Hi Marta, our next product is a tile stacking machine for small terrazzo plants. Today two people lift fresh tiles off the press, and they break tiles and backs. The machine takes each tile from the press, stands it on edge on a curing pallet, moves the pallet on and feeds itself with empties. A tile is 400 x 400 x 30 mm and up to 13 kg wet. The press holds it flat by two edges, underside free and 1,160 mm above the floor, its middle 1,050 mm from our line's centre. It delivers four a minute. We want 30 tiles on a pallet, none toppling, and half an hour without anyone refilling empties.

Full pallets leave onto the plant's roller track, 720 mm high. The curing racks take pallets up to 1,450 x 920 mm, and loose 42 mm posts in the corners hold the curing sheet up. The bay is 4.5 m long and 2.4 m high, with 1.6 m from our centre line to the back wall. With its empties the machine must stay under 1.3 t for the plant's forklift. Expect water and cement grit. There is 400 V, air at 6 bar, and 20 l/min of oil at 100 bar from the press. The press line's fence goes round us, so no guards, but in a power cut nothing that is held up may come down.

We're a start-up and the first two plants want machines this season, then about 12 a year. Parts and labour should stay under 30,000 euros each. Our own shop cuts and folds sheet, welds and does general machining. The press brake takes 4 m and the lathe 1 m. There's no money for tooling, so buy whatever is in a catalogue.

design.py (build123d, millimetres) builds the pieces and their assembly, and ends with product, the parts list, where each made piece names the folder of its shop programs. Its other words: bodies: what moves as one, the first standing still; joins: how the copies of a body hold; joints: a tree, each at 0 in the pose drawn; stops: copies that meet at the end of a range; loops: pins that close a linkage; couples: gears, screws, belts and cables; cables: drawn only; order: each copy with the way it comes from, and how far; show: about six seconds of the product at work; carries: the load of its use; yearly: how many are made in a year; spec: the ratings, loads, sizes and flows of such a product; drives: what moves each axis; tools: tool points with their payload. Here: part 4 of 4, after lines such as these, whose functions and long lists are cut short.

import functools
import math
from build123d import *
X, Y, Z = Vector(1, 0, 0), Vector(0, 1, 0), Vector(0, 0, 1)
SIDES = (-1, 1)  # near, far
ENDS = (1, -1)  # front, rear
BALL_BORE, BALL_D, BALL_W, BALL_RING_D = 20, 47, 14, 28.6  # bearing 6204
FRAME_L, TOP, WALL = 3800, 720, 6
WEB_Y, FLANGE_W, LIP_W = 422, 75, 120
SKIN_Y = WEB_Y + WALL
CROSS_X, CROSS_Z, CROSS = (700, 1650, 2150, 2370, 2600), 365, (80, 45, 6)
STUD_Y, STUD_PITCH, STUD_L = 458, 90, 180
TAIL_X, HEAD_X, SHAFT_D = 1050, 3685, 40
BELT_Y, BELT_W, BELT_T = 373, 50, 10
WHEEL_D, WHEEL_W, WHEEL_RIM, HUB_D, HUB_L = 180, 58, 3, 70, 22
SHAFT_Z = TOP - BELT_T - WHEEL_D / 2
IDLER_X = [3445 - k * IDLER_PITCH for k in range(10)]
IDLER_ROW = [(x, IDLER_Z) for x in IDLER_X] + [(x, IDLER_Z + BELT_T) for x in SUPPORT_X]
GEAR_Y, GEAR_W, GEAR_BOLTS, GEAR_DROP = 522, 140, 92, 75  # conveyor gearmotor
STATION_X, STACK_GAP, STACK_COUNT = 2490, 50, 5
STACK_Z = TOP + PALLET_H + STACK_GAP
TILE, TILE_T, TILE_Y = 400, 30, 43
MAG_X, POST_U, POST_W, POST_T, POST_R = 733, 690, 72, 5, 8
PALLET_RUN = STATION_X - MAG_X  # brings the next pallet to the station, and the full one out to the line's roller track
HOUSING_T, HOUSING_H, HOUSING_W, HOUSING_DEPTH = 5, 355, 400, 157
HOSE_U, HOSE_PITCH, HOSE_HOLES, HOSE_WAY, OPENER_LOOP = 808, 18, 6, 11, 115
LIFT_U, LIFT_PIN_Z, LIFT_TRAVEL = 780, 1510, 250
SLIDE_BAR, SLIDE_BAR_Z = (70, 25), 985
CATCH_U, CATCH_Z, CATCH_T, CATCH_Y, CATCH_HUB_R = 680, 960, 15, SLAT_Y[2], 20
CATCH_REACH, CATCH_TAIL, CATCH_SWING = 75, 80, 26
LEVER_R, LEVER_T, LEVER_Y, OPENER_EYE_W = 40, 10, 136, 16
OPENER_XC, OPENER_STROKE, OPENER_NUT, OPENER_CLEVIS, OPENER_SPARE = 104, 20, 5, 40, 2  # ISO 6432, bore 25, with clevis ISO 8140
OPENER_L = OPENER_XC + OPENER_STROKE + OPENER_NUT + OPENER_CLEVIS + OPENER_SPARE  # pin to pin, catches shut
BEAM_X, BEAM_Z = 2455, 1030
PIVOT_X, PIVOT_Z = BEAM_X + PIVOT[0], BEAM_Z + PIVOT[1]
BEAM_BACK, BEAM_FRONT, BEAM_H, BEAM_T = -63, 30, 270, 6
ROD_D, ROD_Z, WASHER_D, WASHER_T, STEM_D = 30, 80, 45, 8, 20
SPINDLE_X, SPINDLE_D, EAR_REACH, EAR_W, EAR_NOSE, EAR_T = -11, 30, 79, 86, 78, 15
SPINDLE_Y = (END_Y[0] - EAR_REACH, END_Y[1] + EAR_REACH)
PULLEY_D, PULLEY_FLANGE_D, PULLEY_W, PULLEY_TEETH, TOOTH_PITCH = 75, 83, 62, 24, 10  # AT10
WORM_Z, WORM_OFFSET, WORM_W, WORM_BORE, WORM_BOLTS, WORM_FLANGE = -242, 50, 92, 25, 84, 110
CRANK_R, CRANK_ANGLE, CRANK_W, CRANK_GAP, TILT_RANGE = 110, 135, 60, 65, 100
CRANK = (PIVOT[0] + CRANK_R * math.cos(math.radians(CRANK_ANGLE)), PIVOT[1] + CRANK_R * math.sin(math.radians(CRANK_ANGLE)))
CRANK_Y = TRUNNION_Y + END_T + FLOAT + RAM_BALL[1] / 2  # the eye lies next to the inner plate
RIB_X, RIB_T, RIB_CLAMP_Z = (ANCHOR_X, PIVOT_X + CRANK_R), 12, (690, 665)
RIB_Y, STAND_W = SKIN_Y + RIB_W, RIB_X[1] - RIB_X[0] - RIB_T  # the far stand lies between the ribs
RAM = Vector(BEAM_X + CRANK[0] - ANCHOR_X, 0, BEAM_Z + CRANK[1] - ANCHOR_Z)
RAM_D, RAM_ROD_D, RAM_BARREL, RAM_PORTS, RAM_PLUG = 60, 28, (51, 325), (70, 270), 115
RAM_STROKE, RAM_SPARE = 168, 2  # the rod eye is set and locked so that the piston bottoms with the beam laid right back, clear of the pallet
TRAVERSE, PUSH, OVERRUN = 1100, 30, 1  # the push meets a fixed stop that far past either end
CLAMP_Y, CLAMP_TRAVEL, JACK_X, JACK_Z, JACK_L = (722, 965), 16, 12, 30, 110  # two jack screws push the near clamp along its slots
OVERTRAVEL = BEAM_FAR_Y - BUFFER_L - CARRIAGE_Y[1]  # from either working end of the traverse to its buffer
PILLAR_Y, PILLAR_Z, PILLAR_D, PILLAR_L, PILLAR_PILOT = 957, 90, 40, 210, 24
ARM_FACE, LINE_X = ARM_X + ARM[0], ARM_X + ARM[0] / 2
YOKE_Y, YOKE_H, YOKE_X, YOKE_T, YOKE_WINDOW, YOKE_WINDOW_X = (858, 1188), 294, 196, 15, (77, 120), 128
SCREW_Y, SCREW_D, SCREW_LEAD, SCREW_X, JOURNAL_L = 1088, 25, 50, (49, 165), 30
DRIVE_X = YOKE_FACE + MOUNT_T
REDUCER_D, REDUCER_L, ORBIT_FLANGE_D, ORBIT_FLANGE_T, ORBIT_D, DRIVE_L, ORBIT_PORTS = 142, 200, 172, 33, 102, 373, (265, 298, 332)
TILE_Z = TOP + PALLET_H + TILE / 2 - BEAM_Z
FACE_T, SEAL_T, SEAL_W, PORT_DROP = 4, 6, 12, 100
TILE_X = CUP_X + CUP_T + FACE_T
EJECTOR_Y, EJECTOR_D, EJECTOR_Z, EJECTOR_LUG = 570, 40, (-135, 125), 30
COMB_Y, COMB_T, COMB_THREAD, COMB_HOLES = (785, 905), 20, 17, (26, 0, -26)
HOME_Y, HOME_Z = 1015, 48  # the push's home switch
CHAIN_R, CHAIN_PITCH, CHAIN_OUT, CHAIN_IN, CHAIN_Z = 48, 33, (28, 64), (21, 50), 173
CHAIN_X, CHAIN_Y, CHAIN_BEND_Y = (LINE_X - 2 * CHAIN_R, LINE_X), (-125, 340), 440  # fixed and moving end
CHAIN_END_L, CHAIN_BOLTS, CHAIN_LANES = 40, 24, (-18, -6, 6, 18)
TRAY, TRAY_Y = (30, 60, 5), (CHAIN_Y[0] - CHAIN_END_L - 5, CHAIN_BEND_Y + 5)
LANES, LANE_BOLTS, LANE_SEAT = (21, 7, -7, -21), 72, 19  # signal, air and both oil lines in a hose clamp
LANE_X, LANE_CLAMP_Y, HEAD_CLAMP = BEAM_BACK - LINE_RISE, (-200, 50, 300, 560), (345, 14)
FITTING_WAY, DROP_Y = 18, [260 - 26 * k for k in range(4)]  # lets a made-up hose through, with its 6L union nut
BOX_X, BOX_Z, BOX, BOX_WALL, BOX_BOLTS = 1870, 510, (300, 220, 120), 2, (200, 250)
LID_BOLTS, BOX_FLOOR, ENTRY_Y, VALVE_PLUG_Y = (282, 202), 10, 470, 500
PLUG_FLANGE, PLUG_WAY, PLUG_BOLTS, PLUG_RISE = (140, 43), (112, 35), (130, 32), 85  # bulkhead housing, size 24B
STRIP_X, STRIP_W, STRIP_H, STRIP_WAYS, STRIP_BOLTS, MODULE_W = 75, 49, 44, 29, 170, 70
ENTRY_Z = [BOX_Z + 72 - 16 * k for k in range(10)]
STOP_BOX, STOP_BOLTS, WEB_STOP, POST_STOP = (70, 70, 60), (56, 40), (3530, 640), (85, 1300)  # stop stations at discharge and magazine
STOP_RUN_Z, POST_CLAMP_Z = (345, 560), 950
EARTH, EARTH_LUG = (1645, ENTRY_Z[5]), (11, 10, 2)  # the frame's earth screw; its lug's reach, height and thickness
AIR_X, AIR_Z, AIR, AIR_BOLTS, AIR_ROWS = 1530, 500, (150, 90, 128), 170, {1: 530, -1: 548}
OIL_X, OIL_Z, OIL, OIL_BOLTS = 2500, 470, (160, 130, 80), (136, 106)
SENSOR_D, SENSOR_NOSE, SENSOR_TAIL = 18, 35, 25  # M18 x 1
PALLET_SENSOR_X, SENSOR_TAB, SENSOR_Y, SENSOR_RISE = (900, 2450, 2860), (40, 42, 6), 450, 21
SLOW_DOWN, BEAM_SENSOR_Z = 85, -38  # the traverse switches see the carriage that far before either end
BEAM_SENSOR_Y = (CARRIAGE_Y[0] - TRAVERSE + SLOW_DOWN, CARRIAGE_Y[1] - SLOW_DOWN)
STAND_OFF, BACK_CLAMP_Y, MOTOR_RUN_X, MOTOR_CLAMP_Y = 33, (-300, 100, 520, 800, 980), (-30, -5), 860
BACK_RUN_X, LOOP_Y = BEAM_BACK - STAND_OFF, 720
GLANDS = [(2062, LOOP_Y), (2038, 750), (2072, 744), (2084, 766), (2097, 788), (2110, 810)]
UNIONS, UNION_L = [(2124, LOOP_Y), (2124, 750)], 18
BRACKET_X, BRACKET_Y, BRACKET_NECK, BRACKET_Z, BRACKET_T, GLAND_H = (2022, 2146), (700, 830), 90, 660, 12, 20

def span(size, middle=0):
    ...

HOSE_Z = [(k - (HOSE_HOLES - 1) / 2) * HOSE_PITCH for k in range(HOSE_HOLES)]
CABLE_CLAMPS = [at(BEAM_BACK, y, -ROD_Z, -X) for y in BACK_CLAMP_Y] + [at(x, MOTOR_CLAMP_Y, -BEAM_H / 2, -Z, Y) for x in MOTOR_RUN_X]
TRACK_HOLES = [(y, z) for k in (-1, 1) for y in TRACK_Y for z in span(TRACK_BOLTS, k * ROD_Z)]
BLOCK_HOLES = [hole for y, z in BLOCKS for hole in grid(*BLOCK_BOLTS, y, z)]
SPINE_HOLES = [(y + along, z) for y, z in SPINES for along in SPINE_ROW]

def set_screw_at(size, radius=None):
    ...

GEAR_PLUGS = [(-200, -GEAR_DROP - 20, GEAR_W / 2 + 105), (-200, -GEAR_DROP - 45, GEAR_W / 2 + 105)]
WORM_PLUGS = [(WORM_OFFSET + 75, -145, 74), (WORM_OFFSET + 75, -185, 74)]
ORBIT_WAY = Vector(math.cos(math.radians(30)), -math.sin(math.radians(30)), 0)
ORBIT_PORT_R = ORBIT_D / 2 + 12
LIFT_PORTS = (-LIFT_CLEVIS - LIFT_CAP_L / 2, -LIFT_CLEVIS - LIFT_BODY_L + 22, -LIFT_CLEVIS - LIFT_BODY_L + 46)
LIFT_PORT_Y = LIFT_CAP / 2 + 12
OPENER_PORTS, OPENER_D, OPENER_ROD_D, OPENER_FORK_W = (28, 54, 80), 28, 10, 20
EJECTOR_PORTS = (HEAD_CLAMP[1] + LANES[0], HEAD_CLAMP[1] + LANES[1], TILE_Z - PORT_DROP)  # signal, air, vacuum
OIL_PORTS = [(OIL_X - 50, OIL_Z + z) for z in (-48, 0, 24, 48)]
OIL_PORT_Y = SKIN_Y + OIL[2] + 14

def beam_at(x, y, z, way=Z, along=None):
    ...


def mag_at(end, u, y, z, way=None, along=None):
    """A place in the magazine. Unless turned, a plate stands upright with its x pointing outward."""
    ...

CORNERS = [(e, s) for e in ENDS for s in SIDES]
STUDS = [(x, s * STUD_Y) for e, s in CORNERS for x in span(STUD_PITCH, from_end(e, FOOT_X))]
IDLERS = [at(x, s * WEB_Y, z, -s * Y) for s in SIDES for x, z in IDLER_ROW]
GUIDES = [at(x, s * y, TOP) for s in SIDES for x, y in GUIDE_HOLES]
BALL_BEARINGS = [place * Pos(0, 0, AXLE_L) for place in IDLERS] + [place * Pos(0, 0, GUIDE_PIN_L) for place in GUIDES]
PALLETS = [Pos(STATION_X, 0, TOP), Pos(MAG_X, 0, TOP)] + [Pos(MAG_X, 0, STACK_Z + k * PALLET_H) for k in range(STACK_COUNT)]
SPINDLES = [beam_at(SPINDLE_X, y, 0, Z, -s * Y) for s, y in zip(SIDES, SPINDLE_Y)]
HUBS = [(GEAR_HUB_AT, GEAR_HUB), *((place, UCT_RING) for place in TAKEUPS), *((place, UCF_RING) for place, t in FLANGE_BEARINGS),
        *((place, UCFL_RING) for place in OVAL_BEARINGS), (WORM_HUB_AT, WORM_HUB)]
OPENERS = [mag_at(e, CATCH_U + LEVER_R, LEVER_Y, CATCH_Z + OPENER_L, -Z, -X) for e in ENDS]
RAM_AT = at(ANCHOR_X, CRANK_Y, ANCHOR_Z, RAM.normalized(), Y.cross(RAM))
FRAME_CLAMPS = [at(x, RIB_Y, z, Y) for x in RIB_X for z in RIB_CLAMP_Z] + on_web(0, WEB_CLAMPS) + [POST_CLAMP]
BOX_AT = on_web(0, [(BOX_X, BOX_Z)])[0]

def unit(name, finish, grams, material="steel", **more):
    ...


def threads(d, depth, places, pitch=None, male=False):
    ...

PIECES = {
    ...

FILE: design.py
    "Oil valves": unit("hydraulic manifold with two NG6 proportional valves 24 V, closed centre", "aluminium", 7500, "aluminium"),
    "Cable gland": unit("cable gland M16 x 1.5, grips 5 to 10 mm", "black plastic", 7, "PA6", threads=threads(16, 8, [Pos()], 1.5, True)),
    "Oil union": unit("bulkhead union ISO 8434-1 6L, M12 x 1.5, 315 bar", "zinc steel", 42, threads=threads(12, BRACKET_T + UNION_L, [Pos()], 1.5, True)),
    "Grommet": unit("grommet 8 x 11 for a 5 mm wall", "black rubber", 1, "rubber"),
    "Arm grommet": unit("split grommet 10 x 18 for a 4 mm wall", "black rubber", 2, "rubber"),
    "Energy chain": unit("energy chain 50 x 21 inside, R 48, 25 links that snap open, with fixed end", "black plastic", 580, "PA6"),
    "Chain end": unit("moving end for an energy chain 50 x 21, with strain relief", "black plastic", 40, "PA6"),
    "Cable clamp": unit("cushioned cable clamp 5 to 10 mm on an M6 stand-off", "zinc steel", 28, threads=threads(6, BEAM_T, [Pos()], male=True)),
    "Hose clamp": unit("split four-way hose clamp with soft inserts, 6 to 10 mm", "black plastic", 32, "PP"),
    "Tile": unit("terrazzo tile 400 x 400 x 30", "#b9b9b6 plastic", 11000, "concrete", prop=True),
}


# ---------------------------------------------------------------- bodies, joints and joins

def some(name, *numbers):
    return [f"{name}-{k}" for k in numbers]


def first(count, *names):
    return [f"{name}-{k + 1}" for name in names for k in range(count)]


def share(name, each, index):
    """The copies that belong to the unit of that index, counted from 0."""
    return some(name, *range(each * index + 1, each * (index + 1) + 1))


def pallet(k):
    return [name for piece, each in (("Runner", 2), ("Bearer", 3), ("Corner socket", 4), ("Edge slat", 2), ("Slat", 4)) for name in share(piece, each, k)]


def joined(how, these, those):
    return [[a, b, how] for a in these for b in those]


def paired(how, these, those):
    return [[a, b, how] for a, b in zip(these, those)]


def joint(name, kind, on, moves, place, axis, **more):
    return {"name": name, "type": kind, "on": on, "moves": moves, "at": list(place.position), "axis": list(axis), **more}


PLATES = ["Near side plate-1", "Far side plate-1"]
LEGS = ["Right leg-1", "Left leg-1", "Left leg-2", "Right leg-2"]
POSTS = ["Near front post-1", "Far front post-1", "Near rear post-1", "Far rear post-1"]
ARMS = ["Lower arm-1", "Upper arm-1"]
AXLES = first(len(IDLERS), "Idler axle") + first(len(GUIDES), "Roller pin")
ROLLERS = first(len(IDLERS), "Idler") + first(len(GUIDES), "Guide roller")
UNITS = list(enumerate(zip(ENDS, ("front", "rear"))))

BODIES = {
    "frame": PLATES,
    "tail shaft": ["Tail shaft-1", "Conveyor output-1", "Wheel key-5", *first(3, "Hub set screw"), *first(2, "Belt wheel", "Wheel key", "Wheel set screw", "Takeup bearing ring")],
    "head shaft": ["Head shaft-1", *some("Belt wheel", 3, 4), *some("Wheel key", 3, 4), *some("Wheel set screw", 3, 4),
                   *first(2, "Flange bearing ring"), *some("Hub set screw", 4, 5)],
    "beam": [*first(1, "Beam", "Beam wall", "Trunnion plate", "Far end plate", "Crank hub", "Crank pin", "Crank sleeve", "Motor ear", "Toothed belt", "Traverse gearmotor"),
             *first(1, "Chain tray", "Energy chain"), *first(2, "Crank plate", "Trunnion", "Trunnion dowel", "Guide rod", "Rod support", "Buffer", "Chain screw"), *first(3, "Bearing ear", "Oval bearing"),
             *first(4, "Trunnion screw", "Crank screw", "End washer", "Washer screw", "Gearmotor screw", "Hose clamp"), *first(6, "Oval bearing screw", "Oval bearing washer"),
             *first(8, "Hose clamp screw"), *first(len(TRACK_HOLES), "Support screw"), *first(len(CABLE_CLAMPS), "Cable clamp"),
             *some("Flange bearing ring", 3, 4), *some("Hub set screw", 6, 7), *some("Sensor", 4, 5), "Tilt circlip-2"],
    "tilt cylinder": ["Tilt cylinder-1"],
    "tilt rod": ["Tilt rod-1"],
    "idler spindle": [*first(1, "Idler spindle", "Timing pulley", "Spindle key", "Pulley set screw"), *first(2, "Oval bearing ring"), *some("Hub set screw", 8, 9)],
    "drive spindle": ["Drive spindle-1", "Timing pulley-2", "Pulley set screw-2", "Oval bearing ring-3", "Traverse output-1", *some("Spindle key", 2, 3),
                      *some("Hub set screw", 10, 11)],
    "carriage": [*first(1, "Carriage plate", "Nut carrier", "Ball nut"), *first(len(BLOCK_HOLES), "Block screw"), *first(len(SPINE_HOLES), "Rib screw"),
                 *first(2, "Carriage rib", "Striker", "Belt clamp", "Clamp cover", "Jack screw", "Jack nut", "Pillar", "Pillar washer", "Pillar screw"),
                 *first(4, "Linear block", "Carrier screw", "Ball nut screw"), *first(8, "Clamp screw", "Clamp washer")],
    "head": [*first(1, "Yoke plate", "Drive mount", "Push drive", "Head plate", "Vacuum box", "Suction face", "Foam seal", "Vacuum elbow", "Ejector", "Chain end"), *ARMS,
             *first(2, "Yoke side", "Arm sleeve", "Rivet nut", "Bush housing", "Ejector screw", "Hose comb"), *first(4, "Liner", "Spacer", "Spacer screw", "Comb bolt"),
             *first(6, "Reducer screw"), *first(8, "Housing screw", "Face screw", "Arm grommet"),
             "Sensor tab-4", "Sensor-6", "Hose clamp-5", *some("Hose clamp screw", 9, 10), *some("Chain screw", 3, 4)],
    "push screw": ["Ball screw-1", "Push output-1", "Spring pin-7"],
    "tile": ["Tile-1"],
    "station pallet": pallet(0),
    "next pallet": pallet(1),
    "dealt pallet": pallet(2),
    "stack": [name for k in range(3, len(PALLETS)) for name in pallet(k)],
}
JOINTS = [
    joint("conveyor", "hinge", "frame", "tail shaft", Pos(TAIL_X, 0, SHAFT_Z), Y),
    joint("head shaft", "hinge", "frame", "head shaft", Pos(HEAD_X, 0, SHAFT_Z), Y),
    joint("tilt", "hinge", "frame", "beam", Pos(PIVOT_X, 0, PIVOT_Z), -Y, range=[0, TILT_RANGE]),
    joint("tilt cylinder", "hinge", "frame", "tilt cylinder", RAM_AT, Y),
    joint("tilt rod", "slide", "tilt cylinder", "tilt rod", RAM_AT, RAM.normalized(), range=[RAM_SPARE - RAM_STROKE, RAM_SPARE]),
    joint("traverse", "slide", "beam", "carriage", beam_at(0, PILLAR_Y, 0), -Y, range=[-OVERTRAVEL, TRAVERSE + OVERTRAVEL], after={"tilt": 90}),
    joint("drive spindle", "hinge", "beam", "drive spindle", SPINDLES[1], -Z),
    joint("idler spindle", "hinge", "beam", "idler spindle", SPINDLES[0], -Z),
    joint("push", "slide", "carriage", "head", beam_at(YOKE_X, PILLAR_Y, 0), X, range=[0, PUSH]),
    joint("push screw", "hinge", "head", "push screw", beam_at(YOKE_X, SCREW_Y, 0), X),
    joint("tile", "slide", "head", "tile", beam_at(TILE_X, TILE_Y, TILE_Z), X, range=[0, 200], loose=True),
    # Pallets lie on the belts and go with them by friction
    joint("station pallet", "slide", "frame", "station pallet", PALLETS[0], X, range=[0, PALLET_RUN], loose=True),
    joint("next pallet", "slide", "frame", "next pallet", PALLETS[1], X, range=[0, PALLET_RUN], loose=True, after={"station pallet": PALLET_RUN}),
    joint("dealt pallet", "slide", "frame", "dealt pallet", PALLETS[2], Z, range=[TOP - STACK_Z, 1200], loose=True,
          after={"station pallet": PALLET_RUN, "next pallet": PALLET_RUN, "front lift": -LIFT_TRAVEL, "rear lift": -LIFT_TRAVEL}),
    joint("stack", "slide", "dealt pallet", "stack", PALLETS[3], Z, range=[0, 1200], loose=True),
]
LOOPS = [{"between": ["tilt rod", "beam"], "at": list(beam_at(CRANK[0], CRANK_Y, CRANK[1]).position), "axis": list(Y)}]
COUPLES = [
    {"follows": "head shaft", "drive": "conveyor", "between": ["Belt wheel-3", "Belt wheel-1"], "belt": "Conveyor belt-1"},
    {"follows": "drive spindle", "drive": "traverse", "ratio": 360 / (TOOTH_PITCH * PULLEY_TEETH), "between": ["Timing pulley-2", "Belt clamp-1"], "belt": "Toothed belt-1"},
    {"follows": "idler spindle", "drive": "drive spindle", "between": ["Timing pulley-1", "Timing pulley-2"], "belt": "Toothed belt-1"},
    {"follows": "push screw", "drive": "push", "ratio": 360 / SCREW_LEAD, "between": ["Ball screw-1", "Ball nut-1"], "unit": True},
]
DRIVES = [
    # 5.1 N m x 63 x 0.63, at 22 rpm. 480 kg of pallets and tiles need 25 N m; ramps of 0.25 m/s2 are a third of what topples a tile.
    # Full speed is for empty pallets only. With a tile on the belts the inverter's safe limit is 0.1 m/s (60 degrees a second), from which tiles stand a dead stop.
    {"joint": "conveyor", "by": ["Conveyor gearmotor-1", "Conveyor output-1"], "rated": 200, "peak": 320, "speed": 130, "brake": True},
    # 100 bar on the annulus less 8 % friction, 12.4 kN, at a lever of 82 mm: weight and tile take 570 N m, speeding up 90.
    # Laid right back, the lever is 52 mm and the full bore pushes 930 N m against 540. A load-holding valve is its brake
    {"joint": "tilt", "by": ["Tilt cylinder-1", "Tilt rod-1"], "rated": 930, "peak": 930, "speed": 60, "brake": True},
    # 3.75 N m x 10 x 0.82 on a pulley of 76 mm; 117 kg at 2 m/s2 need 235 N. The jacks set 750 N in each strand of the belt.
    {"joint": "traverse", "by": ["Traverse gearmotor-1", "Traverse output-1"], "rated": 800, "peak": 1400, "speed": 560, "brake": True},
    {"joint": "push", "by": ["Push drive-1", "Push output-1"], "rated": 2500, "peak": 2500, "speed": 30},
]

# Welds are MIG fillets, made in jigs. What has no lock nut goes in with thread locker.
JOINS = [
    *joined("weld", PLATES, first(len(CROSS_X), "Cross member") + first(2, "End tie")),
    *paired("weld", first(4, "Leg cap"), PLATES * 2), *paired("weld", LEGS, first(4, "Leg cap")), *paired("weld", first(4, "Foot plate"), LEGS),
    *paired("weld", first(2, "Pivot stand", "Screw block", "Takeup block"), PLATES * 3),
    *joined("weld", [*first(3, "Sensor tab"), *first(1, "Tilt anchor", "Hose bracket", "Anchor rib", "Stand rib")], PLATES[1:]),
    ["Anchor rib-1", "Tilt anchor-1", "weld"], *joined("weld", ["Anchor rib-1", "Stand rib-1"], ["Pivot stand-2"]),
    *paired("press", some("Spring pin", 8, 9), first(2, "Takeup screw")),
    *[join for k in range(len(CORNERS)) for join in joined("weld", share("Levelling stud", 2, k), [f"Floor plate-{k + 1}"])],
    *[join for k, plate in enumerate(PLATES) for join in joined("weld", share("Idler axle", len(IDLER_ROW), k), [plate])],
    *paired("press", first(len(AXLES), "Inner ring"), AXLES),
    *(join for how in ("press", "snap") for join in paired(how, ROLLERS, first(len(AXLES), "Outer ring"))),
    *paired("snap", first(len(AXLES), "Bearing circlip"), AXLES), *paired("snap", first(2, "Tilt circlip"), ["Tilt anchor-1", "Crank pin-1"]),
    *paired("snap", first(4, "Lift circlip"), first(2, "Lift pin", "Eye pin")),
    *paired("weld", first(4, "Post cleat"), POSTS), *joined("weld", ["Top tie-1"], POSTS[::2]),
    *paired("weld", first(2, "Portal post"), first(2, "Portal foot")), *joined("weld", ["Portal bar-1"], first(2, "Portal post")),
    *joined("weld", first(1, "Beam wall", "Trunnion plate", "Far end plate", "Chain tray") + first(2, "Crank plate"), ["Beam-1"]),
    *joined("weld", first(1, "Trunnion plate", "Far end plate"), ["Beam wall-1"]), *joined("weld", first(2, "Crank plate"), ["Crank hub-1"]),
    *joined("weld", first(2, "Bearing ear"), ["Trunnion plate-1"]), *joined("weld", ["Bearing ear-3", "Motor ear-1"], ["Far end plate-1"]),
    *paired("press", first(2, "Trunnion dowel"), first(2, "Trunnion")), *joined("weld", first(2, "Striker"), ["Carriage plate-1"]),
    *joined("weld", first(2, "Yoke side"), [*ARMS, "Yoke plate-1"]), *joined("weld", ["Head plate-1"], ARMS), ["Sensor tab-4", "Upper arm-1", "weld"],
    *paired("press", first(4, "Liner"), first(2, "Bush housing", "Arm sleeve")), ["Spring pin-7", "Push output-1", "press"],
    *paired("weld", first(2, "Arm sleeve"), ARMS), *joined("snap", first(8, "Arm grommet"), ["Upper arm-1"]),
    *paired("crimp", first(2, "Rivet nut"), ARMS),  # the bulge that the setting tool raises inside the tube is left out
    ["Foam seal-1", "Vacuum box-1", "glue"],
]

for k, name in enumerate(ROLLERS):
    body = name.lower().replace("-", " ")
    BODIES[body] = [name, f"Outer ring-{k + 1}"]
    JOINTS.append(joint(body, "hinge", "frame", body, BALL_BEARINGS[k] * Pos(0, 0, BALL_W / 2), Y if k < len(IDLERS) else Z))
    if k < len(IDLERS) and k % len(IDLER_ROW) < len(IDLER_X):
        strand = k // len(IDLER_ROW) + 1
        COUPLES.append({"follows": body, "drive": "conveyor", "between": [name, f"Belt wheel-{strand}"], "belt": f"Conveyor belt-{strand}"})

for k, (e, end) in UNITS:
    n = k + 1
    BODIES[f"{end} slide"] = [*(f"{piece}-{n}" for piece in ("Slide bar", "Lift rod", "Rod nut", "Rod eye", "Eye pin", "Opener stud", "Opener clip")),
                              f"Lift circlip-{n + 2}", *share("Slide lug", 2, k),
                              *share("Slide cheek", 2, k), *share("Bronze bush", 2, k), *share("Cam roller", 4, k), *share("Cam washer", 4, k), *share("Cam nut", 4, k)]
    BODIES[f"{end} catches"] = [f"Catch shaft-{n}", f"Catch lever-{n}", *share("Catch", 2, k), *share("Catch circlip", 2, k), *share("Spring pin", 3, k)]
    BODIES[f"{end} opener"] = [f"Opener-{n}"]
    BODIES[f"{end} opener rod"] = [f"Opener rod-{n}", f"Opener pin-{n}", f"Fork clip-{n}"]
    JOINTS += [
        joint(f"{end} lift", "slide", "frame", f"{end} slide", mag_at(e, LIFT_U, 0, SLIDE_BAR_Z), Z, range=[-LIFT_TRAVEL, 0]),
        joint(f"{end} catches", "hinge", f"{end} slide", f"{end} catches", mag_at(e, CATCH_U, 0, CATCH_Z), e * Y, range=[0, CATCH_SWING]),
        joint(f"{end} opener", "hinge", f"{end} slide", f"{end} opener", OPENERS[k], Y),
        joint(f"{end} opener rod", "slide", f"{end} opener", f"{end} opener rod", OPENERS[k], -Z, range=[-OPENER_SPARE, OPENER_STROKE - OPENER_SPARE]),
    ]
    LOOPS.append({"between": [f"{end} opener rod", f"{end} catches"], "at": list(mag_at(e, CATCH_U + LEVER_R, LEVER_Y, CATCH_Z).position), "axis": list(Y)})
    DRIVES += [
        {"joint": f"{end} lift", "by": [f"Lift cylinder-{n}", f"Lift rod-{n}"], "rated": 4000, "peak": 4400, "speed": 100, "brake": True},
        {"joint": f"{end} catches", "by": [f"Opener-{n}", f"Opener rod-{n}"], "rated": 9, "peak": 9.8, "speed": 45},
    ]
    JOINS += [
        *joined("weld", [f"Magazine tie-{n}", f"Lift housing-{n}"], POSTS[2 * k:2 * k + 2]),
        *joined("weld", share("Cylinder lug", 2, k), [f"Magazine tie-{n}"]), *joined("weld", share("Lift rail", 2, k) + share("Pallet guide", 2, k), [f"Lift housing-{n}"]),
        *joined("weld", share("Slide cheek", 2, k) + share("Slide lug", 2, k), [f"Slide bar-{n}"]), *paired("press", share("Bronze bush", 2, k), share("Slide cheek", 2, k)),
        [f"Opener stud-{n}", f"Slide cheek-{2 * n}", "weld"], *joined("press", share("Spring pin", 3, k), [f"Catch shaft-{n}"]),
        [f"Opener clip-{n}", f"Opener stud-{n}", "snap"], [f"Fork clip-{n}", f"Opener pin-{n}", "snap"],
        *joined("snap", share("Catch circlip", 2, k), [f"Catch shaft-{n}"]), *joined("snap", share("Grommet", HOSE_HOLES, k), [f"Lift housing-{n}"]),
    ]

for k in range(len(PALLETS)):
    JOINS += joined("weld", share("Runner", 2, k) + share("Edge slat", 2, k) + share("Slat", 4, k), share("Bearer", 3, k))
    for side in (2 * k, 2 * k + 1):
        JOINS += joined("weld", share("Corner socket", 2, side), [f"Runner-{side + 1}", f"Edge slat-{side + 1}"])
    if k > 3:
        JOINS += paired("rests", share("Runner", 2, k), share("Edge slat", 2, k - 1))


# ---------------------------------------------------------------- order of assembly

def put(names, way=None, travel=60, **more):
    step = {"put": [names] if isinstance(names, str) else names, **more}
    return step if way is None else {**step, "from": list(way), "travel": travel}


def group(name, steps, way=None, travel=60, **more):
    """Built on the bench, then put in as one."""
    return [{"group": name, "steps": steps}, put("@" + name, way, travel, **more)]


def with_hub(fixed, turning, screw):
    """A bought unit, with the set screw started in its hub."""
    place, size = HUBS[screw - 1]
    return [put([fixed, turning]), put(f"Hub set screw-{screw}", Plane(place * set_screw_at(size)).z_dir, 100)]


def frame_steps():
    steps = [put(PLATES[1]), put(first(len(CROSS_X), "Cross member") + first(2, "End tie"), -Y), put(PLATES[0], -Y),
             put(first(4, "Leg cap"), -Z), put(LEGS, -Z), put(first(4, "Foot plate"), -Z),
             put(first(2, "Pivot stand") + first(3, "Sensor tab"), Z), put(["Tilt anchor-1", "Hose bracket-1"], Y), put(["Anchor rib-1", "Stand rib-1"], Y, 220)]
    for k, s in enumerate(SIDES):
        steps += [put(share("Idler axle", len(IDLER_ROW), k), -s * Y), put([f"Screw block-{k + 1}", f"Takeup block-{k + 1}"], s * Y)]
    for k in range(len(CORNERS)):
        steps += group(f"foot {k + 1}", [put(f"Floor plate-{k + 1}"), put(share("Levelling stud", 2, k), Z), put(share("Levelling nut", 2, k), Z, STUD_L)], -Z, STUD_L)
    return steps + [put(share("Levelling nut", len(STUDS), 1), Z, 140)]


def conveyor_steps():
    steps = [put(first(len(GUIDES), "Roller pin"), Z), put(first(len(GUIDES), "Roller screw"), -Z, 450)]
    for k, way in enumerate((Y, -Y, Z)):
        row = range(1, len(ROLLERS) + 1)[k * len(IDLER_ROW):(k + 1) * len(IDLER_ROW)]
        steps += [put(some("Inner ring", *row) + some("Outer ring", *row), way, 30), put(some("Bearing circlip", *row), way, 20), put([ROLLERS[n - 1] for n in row], way)]
    for k, (shaft, keys) in enumerate((("Tail shaft", some("Wheel key", 1, 2)), ("Head shaft", some("Wheel key", 3, 4)))):
        steps += [put(share("Belt wheel", 2, k), Z, 220), *group(f"keyed {shaft.lower()}", [put(f"{shaft}-1"), put(keys, Z)], Y, 1100)]
    steps += [put(some("Wheel set screw", 1, 3), X, 25), put(some("Wheel set screw", 2, 4), -X, 25)]
    for k, s in enumerate(SIDES):
        n = k + 1
        steps += [*group(f"head bearing {n}", with_hub(f"Flange bearing-{n}", f"Flange bearing ring-{n}", n + 3), s * Y, 100), put(share("Bearing nut", 4, k), Z, 250),
                  put(share("Bearing washer", 4, k), s * Y), put(share("Bearing bolt", 4, k), s * Y),
                  *group(f"take-up {n}", [*with_hub(f"Takeup bearing-{n}", f"Takeup bearing ring-{n}", n + 1),
                                          put(f"Takeup bar-{2 * n - 1}", s * Z), put(f"Takeup bar-{2 * n}", -s * Z)], s * Y, 260),
                  put(share("Bar screw", 4, k), s * Y), put(f"Takeup collar-{n}", s * Y),
                  *group(f"take-up screw {n}", [put(f"Takeup screw-{n}"), put(f"Takeup locknut-{n}", X, 170)], -X, 170), put(f"Spring pin-{n + 7}", s * Y)]
    return steps + [
        put(first(2, "Conveyor belt"), in_place="wound"),  # laid round the wheels open and spliced there
        put("Wheel key-5", Z, 200), put("Torque post-1", Y), put("Torque boss-1", -Y, 300), put("Torque screw-1", -Y, 300),
        *group("conveyor drive", [*with_hub("Conveyor gearmotor-1", "Conveyor output-1", 1), put("Torque arm-1", -Y), put(first(4, "Torque arm screw"), -Y)], Y, 220)]


def magazine_steps():
    steps = []
    for k, (e, end) in UNITS:
        n = k + 1
        steps += group(f"{end} gate", [
            put(f"Lift housing-{n}"), put(share("Lift rail", 2, k), Z, 400), put(POSTS[2 * k:2 * k + 2] + share("Pallet guide", 2, k), -e * X), put(f"Magazine tie-{n}", e * X),
            put(share("Cylinder lug", 2, k), e * X, 100), put(f"Post cleat-{2 * n - 1}", -Y), put(f"Post cleat-{2 * n}", Y)], Z)
    steps += [put("Top tie-1", -Y), put(first(8, "Cleat screw"), Z, 700), put(first(8, "Cleat nut"), -Z, 250), put(first(2 * HOSE_HOLES, "Grommet"), Y)]
    for k, (e, end) in UNITS:
        n = k + 1
        steps += [*group(f"{end} cylinder", [put([f"Lift cylinder-{n}", f"Lift rod-{n}"]), put(f"Rod nut-{n}", -Z), put(f"Rod eye-{n}", -Z)],
                         path=[[0, 0, -80], [-e * 400, 0, 0], [0, 0, 1200]]),
                  put(f"Lift pin-{n}", Y, 130), put(f"Lift circlip-{n}", -Y, 20)]
        steps += group(f"{end} lift slide", [
            put(f"Slide bar-{n}"), put(share("Slide lug", 2, k), -Z), put(f"Slide cheek-{2 * n - 1}", -Y), put(f"Slide cheek-{2 * n}", Y),
            put(f"Opener stud-{n}", -Y, 30),
            *[step for m, s in enumerate(SIDES, 2 * k) for step in (
                put([f"Bronze bush-{m + 1}", *share("Cam washer", 2, m)], s * Y), put(share("Cam roller", 2, m), s * Y), put(share("Cam nut", 2, m), -s * Y))],
            put([f"Opener-{n}", f"Opener rod-{n}"], path=[[0, -30, 0], [-e * 150, 0, 0]]), put(f"Opener clip-{n}", -X, 15),
            put([*share("Catch", 2, k), f"Catch lever-{n}"], -e * X, 120), put(f"Catch shaft-{n}", Y, 380),
            put(share("Spring pin", 3, k)[:2], -e * X), put(f"Spring pin-{3 * n}", -Z), put(f"Catch circlip-{2 * n - 1}", -Y), put(f"Catch circlip-{2 * n}", Y),
            put(f"Opener pin-{n}", -Y, 30), put(f"Fork clip-{n}", -X, 15)], path=[[0, 0, -370], [e * 400, 0, 0], [0, 0, 600]])
        steps += [put(f"Eye pin-{n}", path=[[-e * 58, 0, 0], [0, 0, -100]]), put(f"Lift circlip-{n + 2}", e * X, 15)]
    return steps


def pallet_steps():
    steps = []
    for k in (1, 0, *range(2, len(PALLETS))):
        steps += group(f"pallet {k + 1}", [put(share("Runner", 2, k)), put(share("Bearer", 3, k), Z), put(share("Corner socket", 4, k), Z),
                                           put(share("Edge slat", 2, k) + share("Slat", 4, k), Z)], *((Z, 1300) if k > 1 else (X, 3800)))
    return steps

def beam_steps():
    carriage = [put("Carriage plate-1"), put(first(2, "Striker", "Carriage rib"), -X), put(first(len(SPINE_HOLES), "Rib screw") + first(2, "Pillar"), X),
                put(first(2, "Pillar washer"), -X), put(first(2, "Pillar screw"), -X),
                put(first(2, "Clamp cover"), -X), put(first(2, "Belt clamp"), -X), put(first(8, "Clamp washer"), X),
                put(first(8, "Clamp screw"), X),  # these stay loose until the belt's ends lie in the clamps and the jacks have tensioned it
                *group("jacks", [put(first(2, "Jack screw")), put(first(2, "Jack nut"), Y, JACK_L)], -Y, JACK_L)]
    head = [put(ARMS), put([*first(2, "Arm sleeve", "Yoke side"), "Head plate-1", "Sensor tab-4"], X), put("Yoke plate-1", X), put("Sensor-6", path=[[45, 0, 0], [0, 0, 200]]),
            put(first(2, "Bush housing"), X, 100), put(some("Liner", 1, 2), X, 120), put(some("Liner", 3, 4), -X), put(first(8, "Housing screw") + first(2, "Rivet nut"), X),
            put("Drive mount-1", X), put(["Push drive-1", "Push output-1"], X, 100), put(first(6, "Reducer screw"), -X, 170),
            put(share("Arm grommet", 4, 0), Z, 15), put(share("Arm grommet", 4, 1), -Z, 15),
            put([*first(2, "Hose comb"), "Hose clamp-5", "Chain end-1"], -X), put([*some("Hose clamp screw", 9, 10), *some("Chain screw", 3, 4)], -X),
            put(some("Comb bolt", 1, 2), Z, 90), put(some("Comb bolt", 3, 4), -Z, 90),
            put(first(4, "Spacer screw"), -X), put(first(4, "Spacer"), X), put("Vacuum box-1", X), put("Vacuum elbow-1", -X, 80),
            put("Suction face-1", X), put(first(8, "Face screw"), X), put("Foam seal-1", X), put("Ejector-1", X), put(first(2, "Ejector screw"), X)]
    tracks = [step for k in (1, 2) for step in group(f"track {k}", [
        put([f"Guide rod-{k}", f"Rod support-{k}"]), put(f"Linear block-{k}", -Y, 1300), put(f"Linear block-{k + 2}", Y, 200)], X, 120)]
    steps = [put(first(len(CABLE_CLAMPS + FRAME_CLAMPS), "Cable clamp")[len(CABLE_CLAMPS):], Y, 300)]
    for k, s in enumerate(SIDES):
        steps += [*group(f"tilt bearing {k + 1}", with_hub(f"Flange bearing-{k + 3}", f"Flange bearing ring-{k + 3}", k + 6), s * Y), put(share("Bearing washer", 4, k + 2), s * Y),
                  put(share("Stand bolt", 4, k), s * Y), put(share("Bearing nut", 4, k + 2), -s * Y, 20), put(f"Trunnion-{k + 1}", s * Y, 80)]
    return steps + [
        put(["Tilt cylinder-1", "Tilt rod-1"], Y), put("Tilt circlip-1", Y),
        *group("beam weldment", [put("Beam-1"), put("Beam wall-1", X, 100), put("Trunnion plate-1", -Y), put("Far end plate-1", Y),
                                 *group("crank", [put("Crank plate-1"), put("Crank hub-1", Y), put("Crank plate-2", Y)], -X, 120),
                                 put(first(2, "Bearing ear"), -Y), put(["Bearing ear-3", "Motor ear-1"], Y), put("Chain tray-1", Z),
                                 put(first(4, "Hose clamp") + first(5, "Cable clamp"), -X), put(first(8, "Hose clamp screw"), -X), put(some("Cable clamp", 6, 7), -Z)],
               path=[[35, 0, 0], [0, 0, 300]]),
        put(["Trunnion dowel-1", *first(4, "Trunnion screw")], -Y), put(["Trunnion dowel-2", *first(4, "Crank screw")], Y, 130),
        put("Crank sleeve-1", Z, 120), put("Crank pin-1", Y, 120), put("Tilt circlip-2", -Y, 15),
        put("Buffer-1", path=[[0, 20, 0], [100, 0, 0]]), put("Buffer-2", path=[[0, -20, 0], [100, 0, 0]]),
        *tracks, put(first(len(TRACK_HOLES), "Support screw"), X, 100), *group("carriage unit", carriage, X, 120),
        put(first(len(BLOCK_HOLES), "Block screw"), X), put("Nut carrier-1", X), put(first(4, "Carrier screw"), X, 130),
        put(["Ball nut-1", "Ball screw-1"], X, 130), put(first(4, "Ball nut screw"), X),
        put(some("End washer", 1, 2), -Y), put(some("Washer screw", 1, 2), -Y), put(some("End washer", 3, 4), Y), put(some("Washer screw", 3, 4), Y),
        *group("traverse drive", with_hub("Traverse gearmotor-1", "Traverse output-1", 11), -Z), put(first(4, "Gearmotor screw"), Z, 30),
        *group("spindle bearing 2", with_hub("Oval bearing-2", "Oval bearing ring-2", 9), -Z),
        put(some("Oval bearing washer", 3, 4), -Z), put(some("Oval bearing screw", 3, 4), -Z),
        put("Timing pulley-1", -Y, 120), *group("keyed idler spindle", [put("Idler spindle-1"), put("Spindle key-1", Y)], Z, 400),
        put("Timing pulley-2", Y, 120), *group("keyed drive spindle", [put("Drive spindle-1"), put(some("Spindle key", 2, 3), -Y)], Z, 480),
        put("Pulley set screw-1", -Y), put("Pulley set screw-2", Y),
        *[step for n in (1, 3) for step in group(f"spindle bearing {n}", with_hub(f"Oval bearing-{n}", f"Oval bearing ring-{n}", n + 7), Z)],
        put(some("Oval bearing washer", 1, 2, 5, 6), Z), put(some("Oval bearing screw", 1, 2, 5, 6), Z),
        put("Toothed belt-1", in_place="threaded"),
        put("Energy chain-1", Z, 100), put(first(2, "Chain screw"), X),
        *group("head unit", head, X, 260), put("Spring pin-7", Z, 180),
        put(some("Sensor", 4, 5), -X),
        *group("portal", [put(first(2, "Portal foot")), put(first(2, "Portal post"), Z), put("Portal bar-1", Z)], Z, 700),
        put(first(4, "Portal screw"), Z), put(first(4, "Portal nut"), -Z, 20)]


def control_steps():
    return [put([*first(3, "Sensor"), *first(2, "Stop box"), *first(1, "Junction box", "Air valves", "Oil valves", "Earth lug")], Y, 300),
            put([*first(4, "Box screw", "Stop screw"), *first(6, "Valve screw"), "Earth screw-1"], Y, 140), put(first(len(GLANDS), "Cable gland") + first(2, "Oil union"), Z),
            put([*first(2, "Terminal strip"), "IO module-1"], Y, 140), put(first(6, "Rail screw"), Y, 140), put("Supply socket-1", -Z), put(first(4, "Socket screw"), -Z),
            put("Box lid-1", Y), put([*first(4, "Lid screw"), *first(2, "Stop button")], Y)]


# ---------------------------------------------------------------- cables and hoses

def run(body, radius, corners):
    """Points and directions along straights that are joined by arcs."""
    points = [Vector(c) for c in corners]
    ways = [(b - a).normalized() for a, b in zip(points, points[1:])]
    stations = [(points[0], ways[0])]
    for corner, before, after in zip(points[1:], ways, ways[1:]):
        reach = radius * math.tan(math.radians(before.get_angle(after)) / 2)
        stations += [(corner - before * reach, before), (corner + after * reach, after)]
    return [[body, list(point), list(way)] for point, way in stations + [(points[-1], ways[-1])]]


def line(d, *stretches):
    return {"d": d, "finish": "black rubber", "through": [point for body, corners in stretches for point in run(body, 4 * d, corners)]}


def on_beam(*corners):
    return [(BEAM_X + x, y, BEAM_Z + z) for x, y, z in corners]


def terminal(side, entry):
    return BOX_X + side * (STRIP_X + STRIP_W / 2), ENTRY_Y, ENTRY_Z[entry]


def from_box(side, entry, x):
    """From a terminal through the entry frame, as far as x."""
    return [terminal(side, entry), (x, ENTRY_Y, ENTRY_Z[entry])]


def rising(start, riser, top=BRACKET_Z + GLAND_H):
    """Along the web, out to the bracket, and up through a gland to where the loop to the beam begins."""
    (x, y), (_, near, z) = riser, start[-1]
    return "frame", [*start, (x, near, z), (x, y, z), (x, y, top)]


def frame_lines():
    lines = []
    for side, entry, x in ((-1, 6, AIR_X + AIR[0] / 2 + 10), (1, 8, OIL_X - OIL[0] / 2)):
        jog, z = BOX_X + side * (BOX[0] / 2 + 45), ENTRY_Z[entry]
        lines.append(line(8, ("frame", [*from_box(side, entry, jog), (jog + side * 40, VALVE_PLUG_Y, z), (x, VALVE_PLUG_Y, z)])))
    lug = EARTH[0] + EARTH_LUG[0]
    lines.append(line(4, ("frame", [*from_box(-1, 5, lug), (lug, SKIN_Y + EARTH_LUG[1], EARTH[1])])))
    x, y, z, tail, drop = PALLET_SENSOR_X[0], RIB_Y + STAND_OFF, TOP + SENSOR_RISE, SENSOR_Y + SENSOR_TAIL, 1685
    edge, under = WEB_Y + FLANGE_W + 7, TOP - 14
    lines.append(line(5, ("frame", [*from_box(-1, 4, drop), (drop, ENTRY_Y, 620), (drop, edge, 670), (drop, edge, under),
                                    (x + 80, edge, under), (x + 35, edge, z), (x, edge, z), (x, tail, z)])))
    for entry, (x, drop, lane) in enumerate(zip(PALLET_SENSOR_X[1:], (2118, 2129), span(-5, RIB_CLAMP_Z[0]))):
        lines.append(line(5, ("frame", [*from_box(1, entry, drop), (drop, y, ENTRY_Z[entry]), (drop, y, lane), (x, y, lane), (x, y, z), (x, tail, z)])))
    web, post, gland, lane = SKIN_Y + STAND_OFF, WEB_Y + STAND_OFF, STOP_BOX[0] / 2 + 10, RIB_CLAMP_Z[1]
    (x, z), (low, high), drop = WEB_STOP, STOP_RUN_Z, 2140
    lines.append(line(6, ("frame", [*from_box(1, 2, drop), (drop, y, ENTRY_Z[2]), (drop, y, lane), (2640, y, lane), (2760, web, z), (x - gland, web, z)])))
    (x, z), drop = POST_STOP, 1680
    lines.append(line(6, ("frame", [*from_box(-1, 9, drop), (drop, web, low), (720, web, low), (430, web, high), (x, web, high), (x, edge, high + 50),
                                    (x, edge, 800), (x, post, 860), (x, post, z - gland)])))
    for d, entry, turn, (x, z, y) in zip((10, 6), (7, 8), (1665, 1680), GEAR_PLUGS):
        plug = (TAIL_X + x, GEAR_Y + y, SHAFT_Z + z)
        lines.append(line(d, ("frame", [*from_box(-1, entry, turn), (turn, 580, ENTRY_Z[entry]), (1330, 580, ENTRY_Z[entry]), (1170, *plug[1:]), plug])))
    ports = [(RAM_AT * Pos(0, RAM_D / 2 + 10, z)).position for z in (*RAM_PORTS, RAM_PLUG)]
    for port, (x, z) in zip(ports, (OIL_PORTS[0], OIL_PORTS[3])):
        lines.append(line(14, ("frame", [(x, OIL_PORT_Y, z), (x, 665, z)]), ("tilt cylinder", [port + Y * 10, port])))
    lines.append(line(5, ("frame", [*from_box(1, 9, 2085), (2085, 665, ENTRY_Z[9])]), ("tilt cylinder", [ports[2] + Y * 10, ports[2]])))
    for (x, z), union in zip(OIL_PORTS[2:0:-1], UNIONS):
        lines.append(line(10, rising([(x, OIL_PORT_Y, z), (x, 565, z)], union, BRACKET_Z - BRACKET_T - UNION_L)))
    return lines


def box_wires():
    def wire(d, *corners):
        return line(d, ("frame", [(BOX_AT * Pos(*c)).position for c in corners]))

    top, socket = BOX_FLOOR + STRIP_H, BOX[1] / 2 - 16
    return [wire(6, (k * a, *start), (k * a, y, PLUG_RISE), (k * STRIP_X, y, PLUG_RISE), (k * STRIP_X, y, top))
            for a, y, start in ((25, 40, (socket, PLUG_RISE)), (22, -40, (-40, top))) for k in (-1, 1)]


def magazine_lines(end, name):
    def u(value, y, z):
        return MAG_X + end * value, y, z

    lines, row = [], AIR_ROWS[end]
    for k, d in enumerate((8, 5, 8, 6, 5, 6)):
        port, lane, z, riser = AIR_X - HOSE_Z[k], 645 - HOSE_Z[k], STACK_Z + HOUSING_H / 2 + HOSE_Z[k], 545 - HOSE_Z[k]
        way = [(port, row, AIR_Z + AIR[1] / 2 + 10), (port, row, lane)]
        if end < 0:  # over the conveyor's gearmotor
            way, lane, riser = way + [(1330, row, lane), (1190, row, lane + 120)], lane + 120, 545 + HOSE_Z[k]
        way += [u(riser, row, lane), u(riser, row, z), u(riser, WEB_Y + 14, z), u(POST_U + 18, WEB_Y + 14, z), u(POST_U + 18, 360, z), u(HOSE_U, 240, z)]
        if k < 2:
            low = LIFT_PIN_Z + LIFT_PORTS[k + 1]
            lines.append(line(d, ("frame", way + [u(HOSE_U, 145, z), u(LIFT_U, 90, low), u(LIFT_U, LIFT_PORT_Y, low)])))
        elif k == 2:
            top, back = LIFT_PIN_Z + LIFT_PORTS[0], HOSE_U + 20
            lines.append(line(d, ("frame", way + [u(HOSE_U, 165, z), u(back, 125, z), u(back, 125, top - 140), u(LIFT_U, 105, top), u(LIFT_U, LIFT_PORT_Y, top)])))
        else:  # an upright loop, which unrolls as the slide goes down
            n, crest = 5 - k, z + OPENER_LOOP
            x, y, low = CATCH_U + LEVER_R, LEVER_Y - OPENER_D / 2 - 10, CATCH_Z + OPENER_L - OPENER_PORTS[n]
            up, down = (HOSE_U, 124 - 14 * n), (x + 12 * n, y - 26)
            lines.append(line(d, ("frame", way + [u(*up, z), u(*up, crest), u(*down, crest), u(*down, crest - 30)]),
                              (f"{name} slide", [u(*down, low + 50), u(x, y - 26, low), u(x, y, low)])))
    return lines


def beam_lines():
    def chained(d, start, k, onward):
        """Along the beam's back, over its edge into the chain, and down through the upper arm."""
        back, lane, turn, level = LANES[k], CHAIN_Z + CHAIN_LANES[k], CHAIN_Y[0] - 205 - 22 * k, HEAD_CLAMP[1] + LANES[k]
        (x0, x1), edge, apex = CHAIN_X, BEAM_BACK - 6, CHAIN_BEND_Y + CHAIN_R
        feed = [(LANE_X - 45, LOOP_Y, back), (LANE_X, LOOP_Y, back), (LANE_X, turn, back), (edge, turn, 80), (edge, turn + 60, BEAM_H / 2 - BEAM_T),
                (x0, TRAY_Y[0] - 30, lane), (x0, CHAIN_BEND_Y, lane)]
        bend = [(x0 + CHAIN_R - 1, apex, lane), (x0 + CHAIN_R + 1, apex, lane)]
        return line(d, start, ("beam", on_beam(*feed)), ("beam", on_beam(*bend)), ("beam", on_beam((x1, CHAIN_BEND_Y, lane), (x1, CHAIN_BEND_Y - 20, lane))),
                    ("head", on_beam((x1, CHAIN_Y[1], lane), (x1, DROP_Y[k], lane), (x1, DROP_Y[k], level), *onward)))

    def to_motor(k, start, x, z):
        port = Vector(DRIVE_X + ORBIT_PORTS[k], SCREW_Y, 0)
        out = Vector(0, ORBIT_WAY.X, ORBIT_WAY.Y)
        turn = port + out * (ORBIT_PORT_R + 75 + 15 * k)
        return [(LINE_X, COMB_Y[1] + 30, start), (x, 1030, z), (x, turn.Y + 10, z), (330, turn.Y, turn.Z), turn, port + out * ORBIT_PORT_R]

    near, far = span(20, EJECTOR_Y)
    signal, air, vacuum = EJECTOR_PORTS
    (pulse, home), switch = span(6, COMB_HOLES[0]), ARM_FACE + SENSOR_TAB[2] + SENSOR_TAIL
    lines = [chained(6, rising([terminal(1, 3)], GLANDS[0]), 0, [(LINE_X, near, signal)]),
             chained(8, rising([(AIR_X, SKIN_Y + AIR[2] + 10, AIR_Z), (AIR_X, 620, AIR_Z), (1700, 620, 410)], GLANDS[1]), 1, [(LINE_X, near, air)]),
             line(8, ("head", on_beam((LINE_X, TILE_Y + 11, vacuum), (LINE_X, near, vacuum)))),
             line(5, ("head", on_beam((LINE_X, far, pulse), *to_motor(0, pulse, 158, 45)))),
             line(5, ("head", on_beam((LINE_X, far, home), (LINE_X, COMB_Y[1] + 25, home), (switch + 25, HOME_Y - 50, HOME_Z), (switch + 25, HOME_Y, HOME_Z), (switch, HOME_Y, HOME_Z))))]
    for k, (union, past) in enumerate(zip(UNIONS, (-41, -53)), 1):
        start = "frame", [(*union, BRACKET_Z + UNION_L), (*union, BRACKET_Z + UNION_L + 20)]
        lines.append(chained(10, start, k + 1, [(LINE_X, far + 50, HEAD_CLAMP[1] + LANES[k + 1]), (LINE_X, COMB_Y[0] - 40, COMB_HOLES[k]),
                                                *to_motor(k, COMB_HOLES[k], YOKE_WINDOW_X, past)]))
    tail = BEAM_BACK - SENSOR_TAIL
    for entry, side, sensor in zip((4, 5), SIDES, BEAM_SENSOR_Y):
        gland, out = GLANDS[entry - 2], tail - 22
        way = [(BACK_RUN_X - 25, gland[1]), (BACK_RUN_X, gland[1]), (BACK_RUN_X, sensor - side * 45), (out, sensor)]
        lines.append(line(5, rising([terminal(1, entry)], gland),
                          ("beam", on_beam(*[(*corner, -ROD_Z) for corner in way], (out, sensor, BEAM_SENSOR_Z), (tail, sensor, BEAM_SENSOR_Z)))))
    for d, entry, under, (x, along, z) in zip((10, 6), (6, 7), MOTOR_RUN_X[::-1], WORM_PLUGS[::-1]):
        gland = GLANDS[entry - 2]
        x, y, along, z = SPINDLE_X + x, gland[1], SPINDLE_Y[1] + along, WORM_Z + z
        lines.append(line(d, rising([terminal(1, entry)], gland), ("beam", on_beam((BEAM_BACK, y, z), (under, y, z), (under, along, z), (x, along, z)))))
    return lines


# Supplies, all from the control cabinet or the press:
#   400 V 3~, two inverters of 4 A behind 10 A breakers: conveyor motor 1.9 A and traverse motor 1.5 A, each with its brake and earth core, by the supply
#     socket, the terminals and a 10 mm cable of 1.5 mm2. A 4 mm wire earths the frame, at a spot that is left bare of paint.
#   24 V DC, fused at 5 A: I/O module. Its counters take both encoders (6 mm cables) and the push motor's pulse sensor, which the home switch zeroes at every
#     stroke; its inputs three pallet switches, two traverse switches and the tilt transducer (5 mm cables); its amplifiers both oil valves (8 mm cable). The 6 mm
#     head cable carries the ejector's valves and vacuum switch, and goes on to pulse sensor and home switch. An 8 mm bus cable feeds the air valves, whose inputs
#     take the lifts' two transducers and the openers' four reed switches (5 mm cables).
#   Air, 6 bar: 8 mm hoses to each lift cylinder and, from ahead of the dump valve, to the ejector; 6 mm hoses to each opener.
#   Oil, 100 bar, 18 l/min, in thermoplastic hose SAE 100R18: DN8 to the tilt cylinder (13.5 l/min; bends of 50 mm allowed), and DN5 with 6L ends to the push
#     motor (4.6 l/min; bends of 30 mm allowed, 48 in the chain).
#   Stop buttons, one at each end (6 mm cables): two channels to the cabinet's safety relay, stop category 1. It cuts the valves' 24 V at once and lets the inverters
#     ramp down; a second later it takes their torque off and closes both brakes. Vacuum stays on.
#     The machine has no guards of its own: it runs inside the press line's fence, whose gate is on the same relay.
CABLES = frame_lines() + box_wires() + [each for k, (e, end) in UNITS for each in magazine_lines(e, end)] + beam_lines()


def carried(mm):
    """The belts carry both pallets that lie on them."""
    return {"conveyor": math.degrees(mm / ((WHEEL_D + BELT_T) / 2)), "station pallet": mm, "next pallet": mm}


def both(axis, value):
    return {f"front {axis}": value, f"rear {axis}": value}


# To deal a pallet the lifts set the stack on the belts and go right down, the catches open, the lifts rise to catch level, the catches close under
# the second pallet, and the lifts go up. The pallet before it must have run clear of the front lift.
CATCH_LEVEL, LANDED, CLEAR_RUN = STACK_GAP + 50, TOP - STACK_Z, 1480
# The tile is pushed out 5 mm over the slats, and the last degree of tilt, taught on the transducer, sets it down.
HOVER, SET_DOWN = 1, 20
VACUUM = {"of": "air", "bar": 0.6, "bore": 4, "in": list(beam_at(TILE_X - 2, TILE_Y, TILE_Z).position), "out": list(beam_at(LINE_X, TILE_Y + 9, TILE_Z - PORT_DROP).position)}

product = {
    "name": "Tile stacking machine",
    "yearly": 12,
    "pieces": PIECES,
    "bodies": BODIES,
    "joins": JOINS,
    "joints": JOINTS,
    "stops": [{"joint": "traverse", "at": end, "between": [f"Striker-{n}", f"Buffer-{n}"]} for n, end in ((1, TRAVERSE + OVERTRAVEL), (2, -OVERTRAVEL))],
    "loops": LOOPS,
    "couples": COUPLES,
    "drives": DRIVES,
    "tools": [{"on": "Suction face-1", "at": list(beam_at(TILE_X, TILE_Y, TILE_Z).position), "payload_kg": 13}],
    "carries": [{"on": some("Slat", 2, 3, 4), "newtons": 3800}],  # a row of 30 tiles; the three bearers lead it into both runners
    "cables": CABLES,
    "order": frame_steps() + conveyor_steps() + magazine_steps() + beam_steps() + control_steps() + pallet_steps() + [put("Tile-1", X, 200)],
    "show": [
        {"move": {"tilt": 90, **carried(0.25 * CLEAR_RUN)}, "seconds": 1.8},
        {"move": {"traverse": TRAVERSE, **carried(0.55 * CLEAR_RUN)}, "seconds": 2.2},
        {"move": {"push": PUSH, **carried(0.7 * CLEAR_RUN)}, "seconds": 1.1},
        {"move": {"traverse": 0, "push": 0, **carried(CLEAR_RUN)}, "seconds": 2.2},
        {"move": {"tilt": HOVER, **both("lift", LANDED), "dealt pallet": LANDED}, "seconds": 2.2},
        {"move": {"push": SET_DOWN, **both("lift", -LIFT_TRAVEL)}, "seconds": 0.7},
        {"move": {"tilt": 0, **both("catches", CATCH_SWING)}, "seconds": 0.6},
        {"move": {"push": 0, "tile": SET_DOWN, **both("lift", -CATCH_LEVEL)}, "seconds": 1.5},
        {"move": both("catches", 0), "seconds": 0.6},
        {"move": both("lift", -STACK_GAP), "seconds": 0.5},
        {"move": {**both("lift", 0), "stack": STACK_GAP}, "seconds": 0.5},
    ],
    "spec": {"grams": 1006000, "volts": 400, "watts": 1400, "flows": [VACUUM]},
}
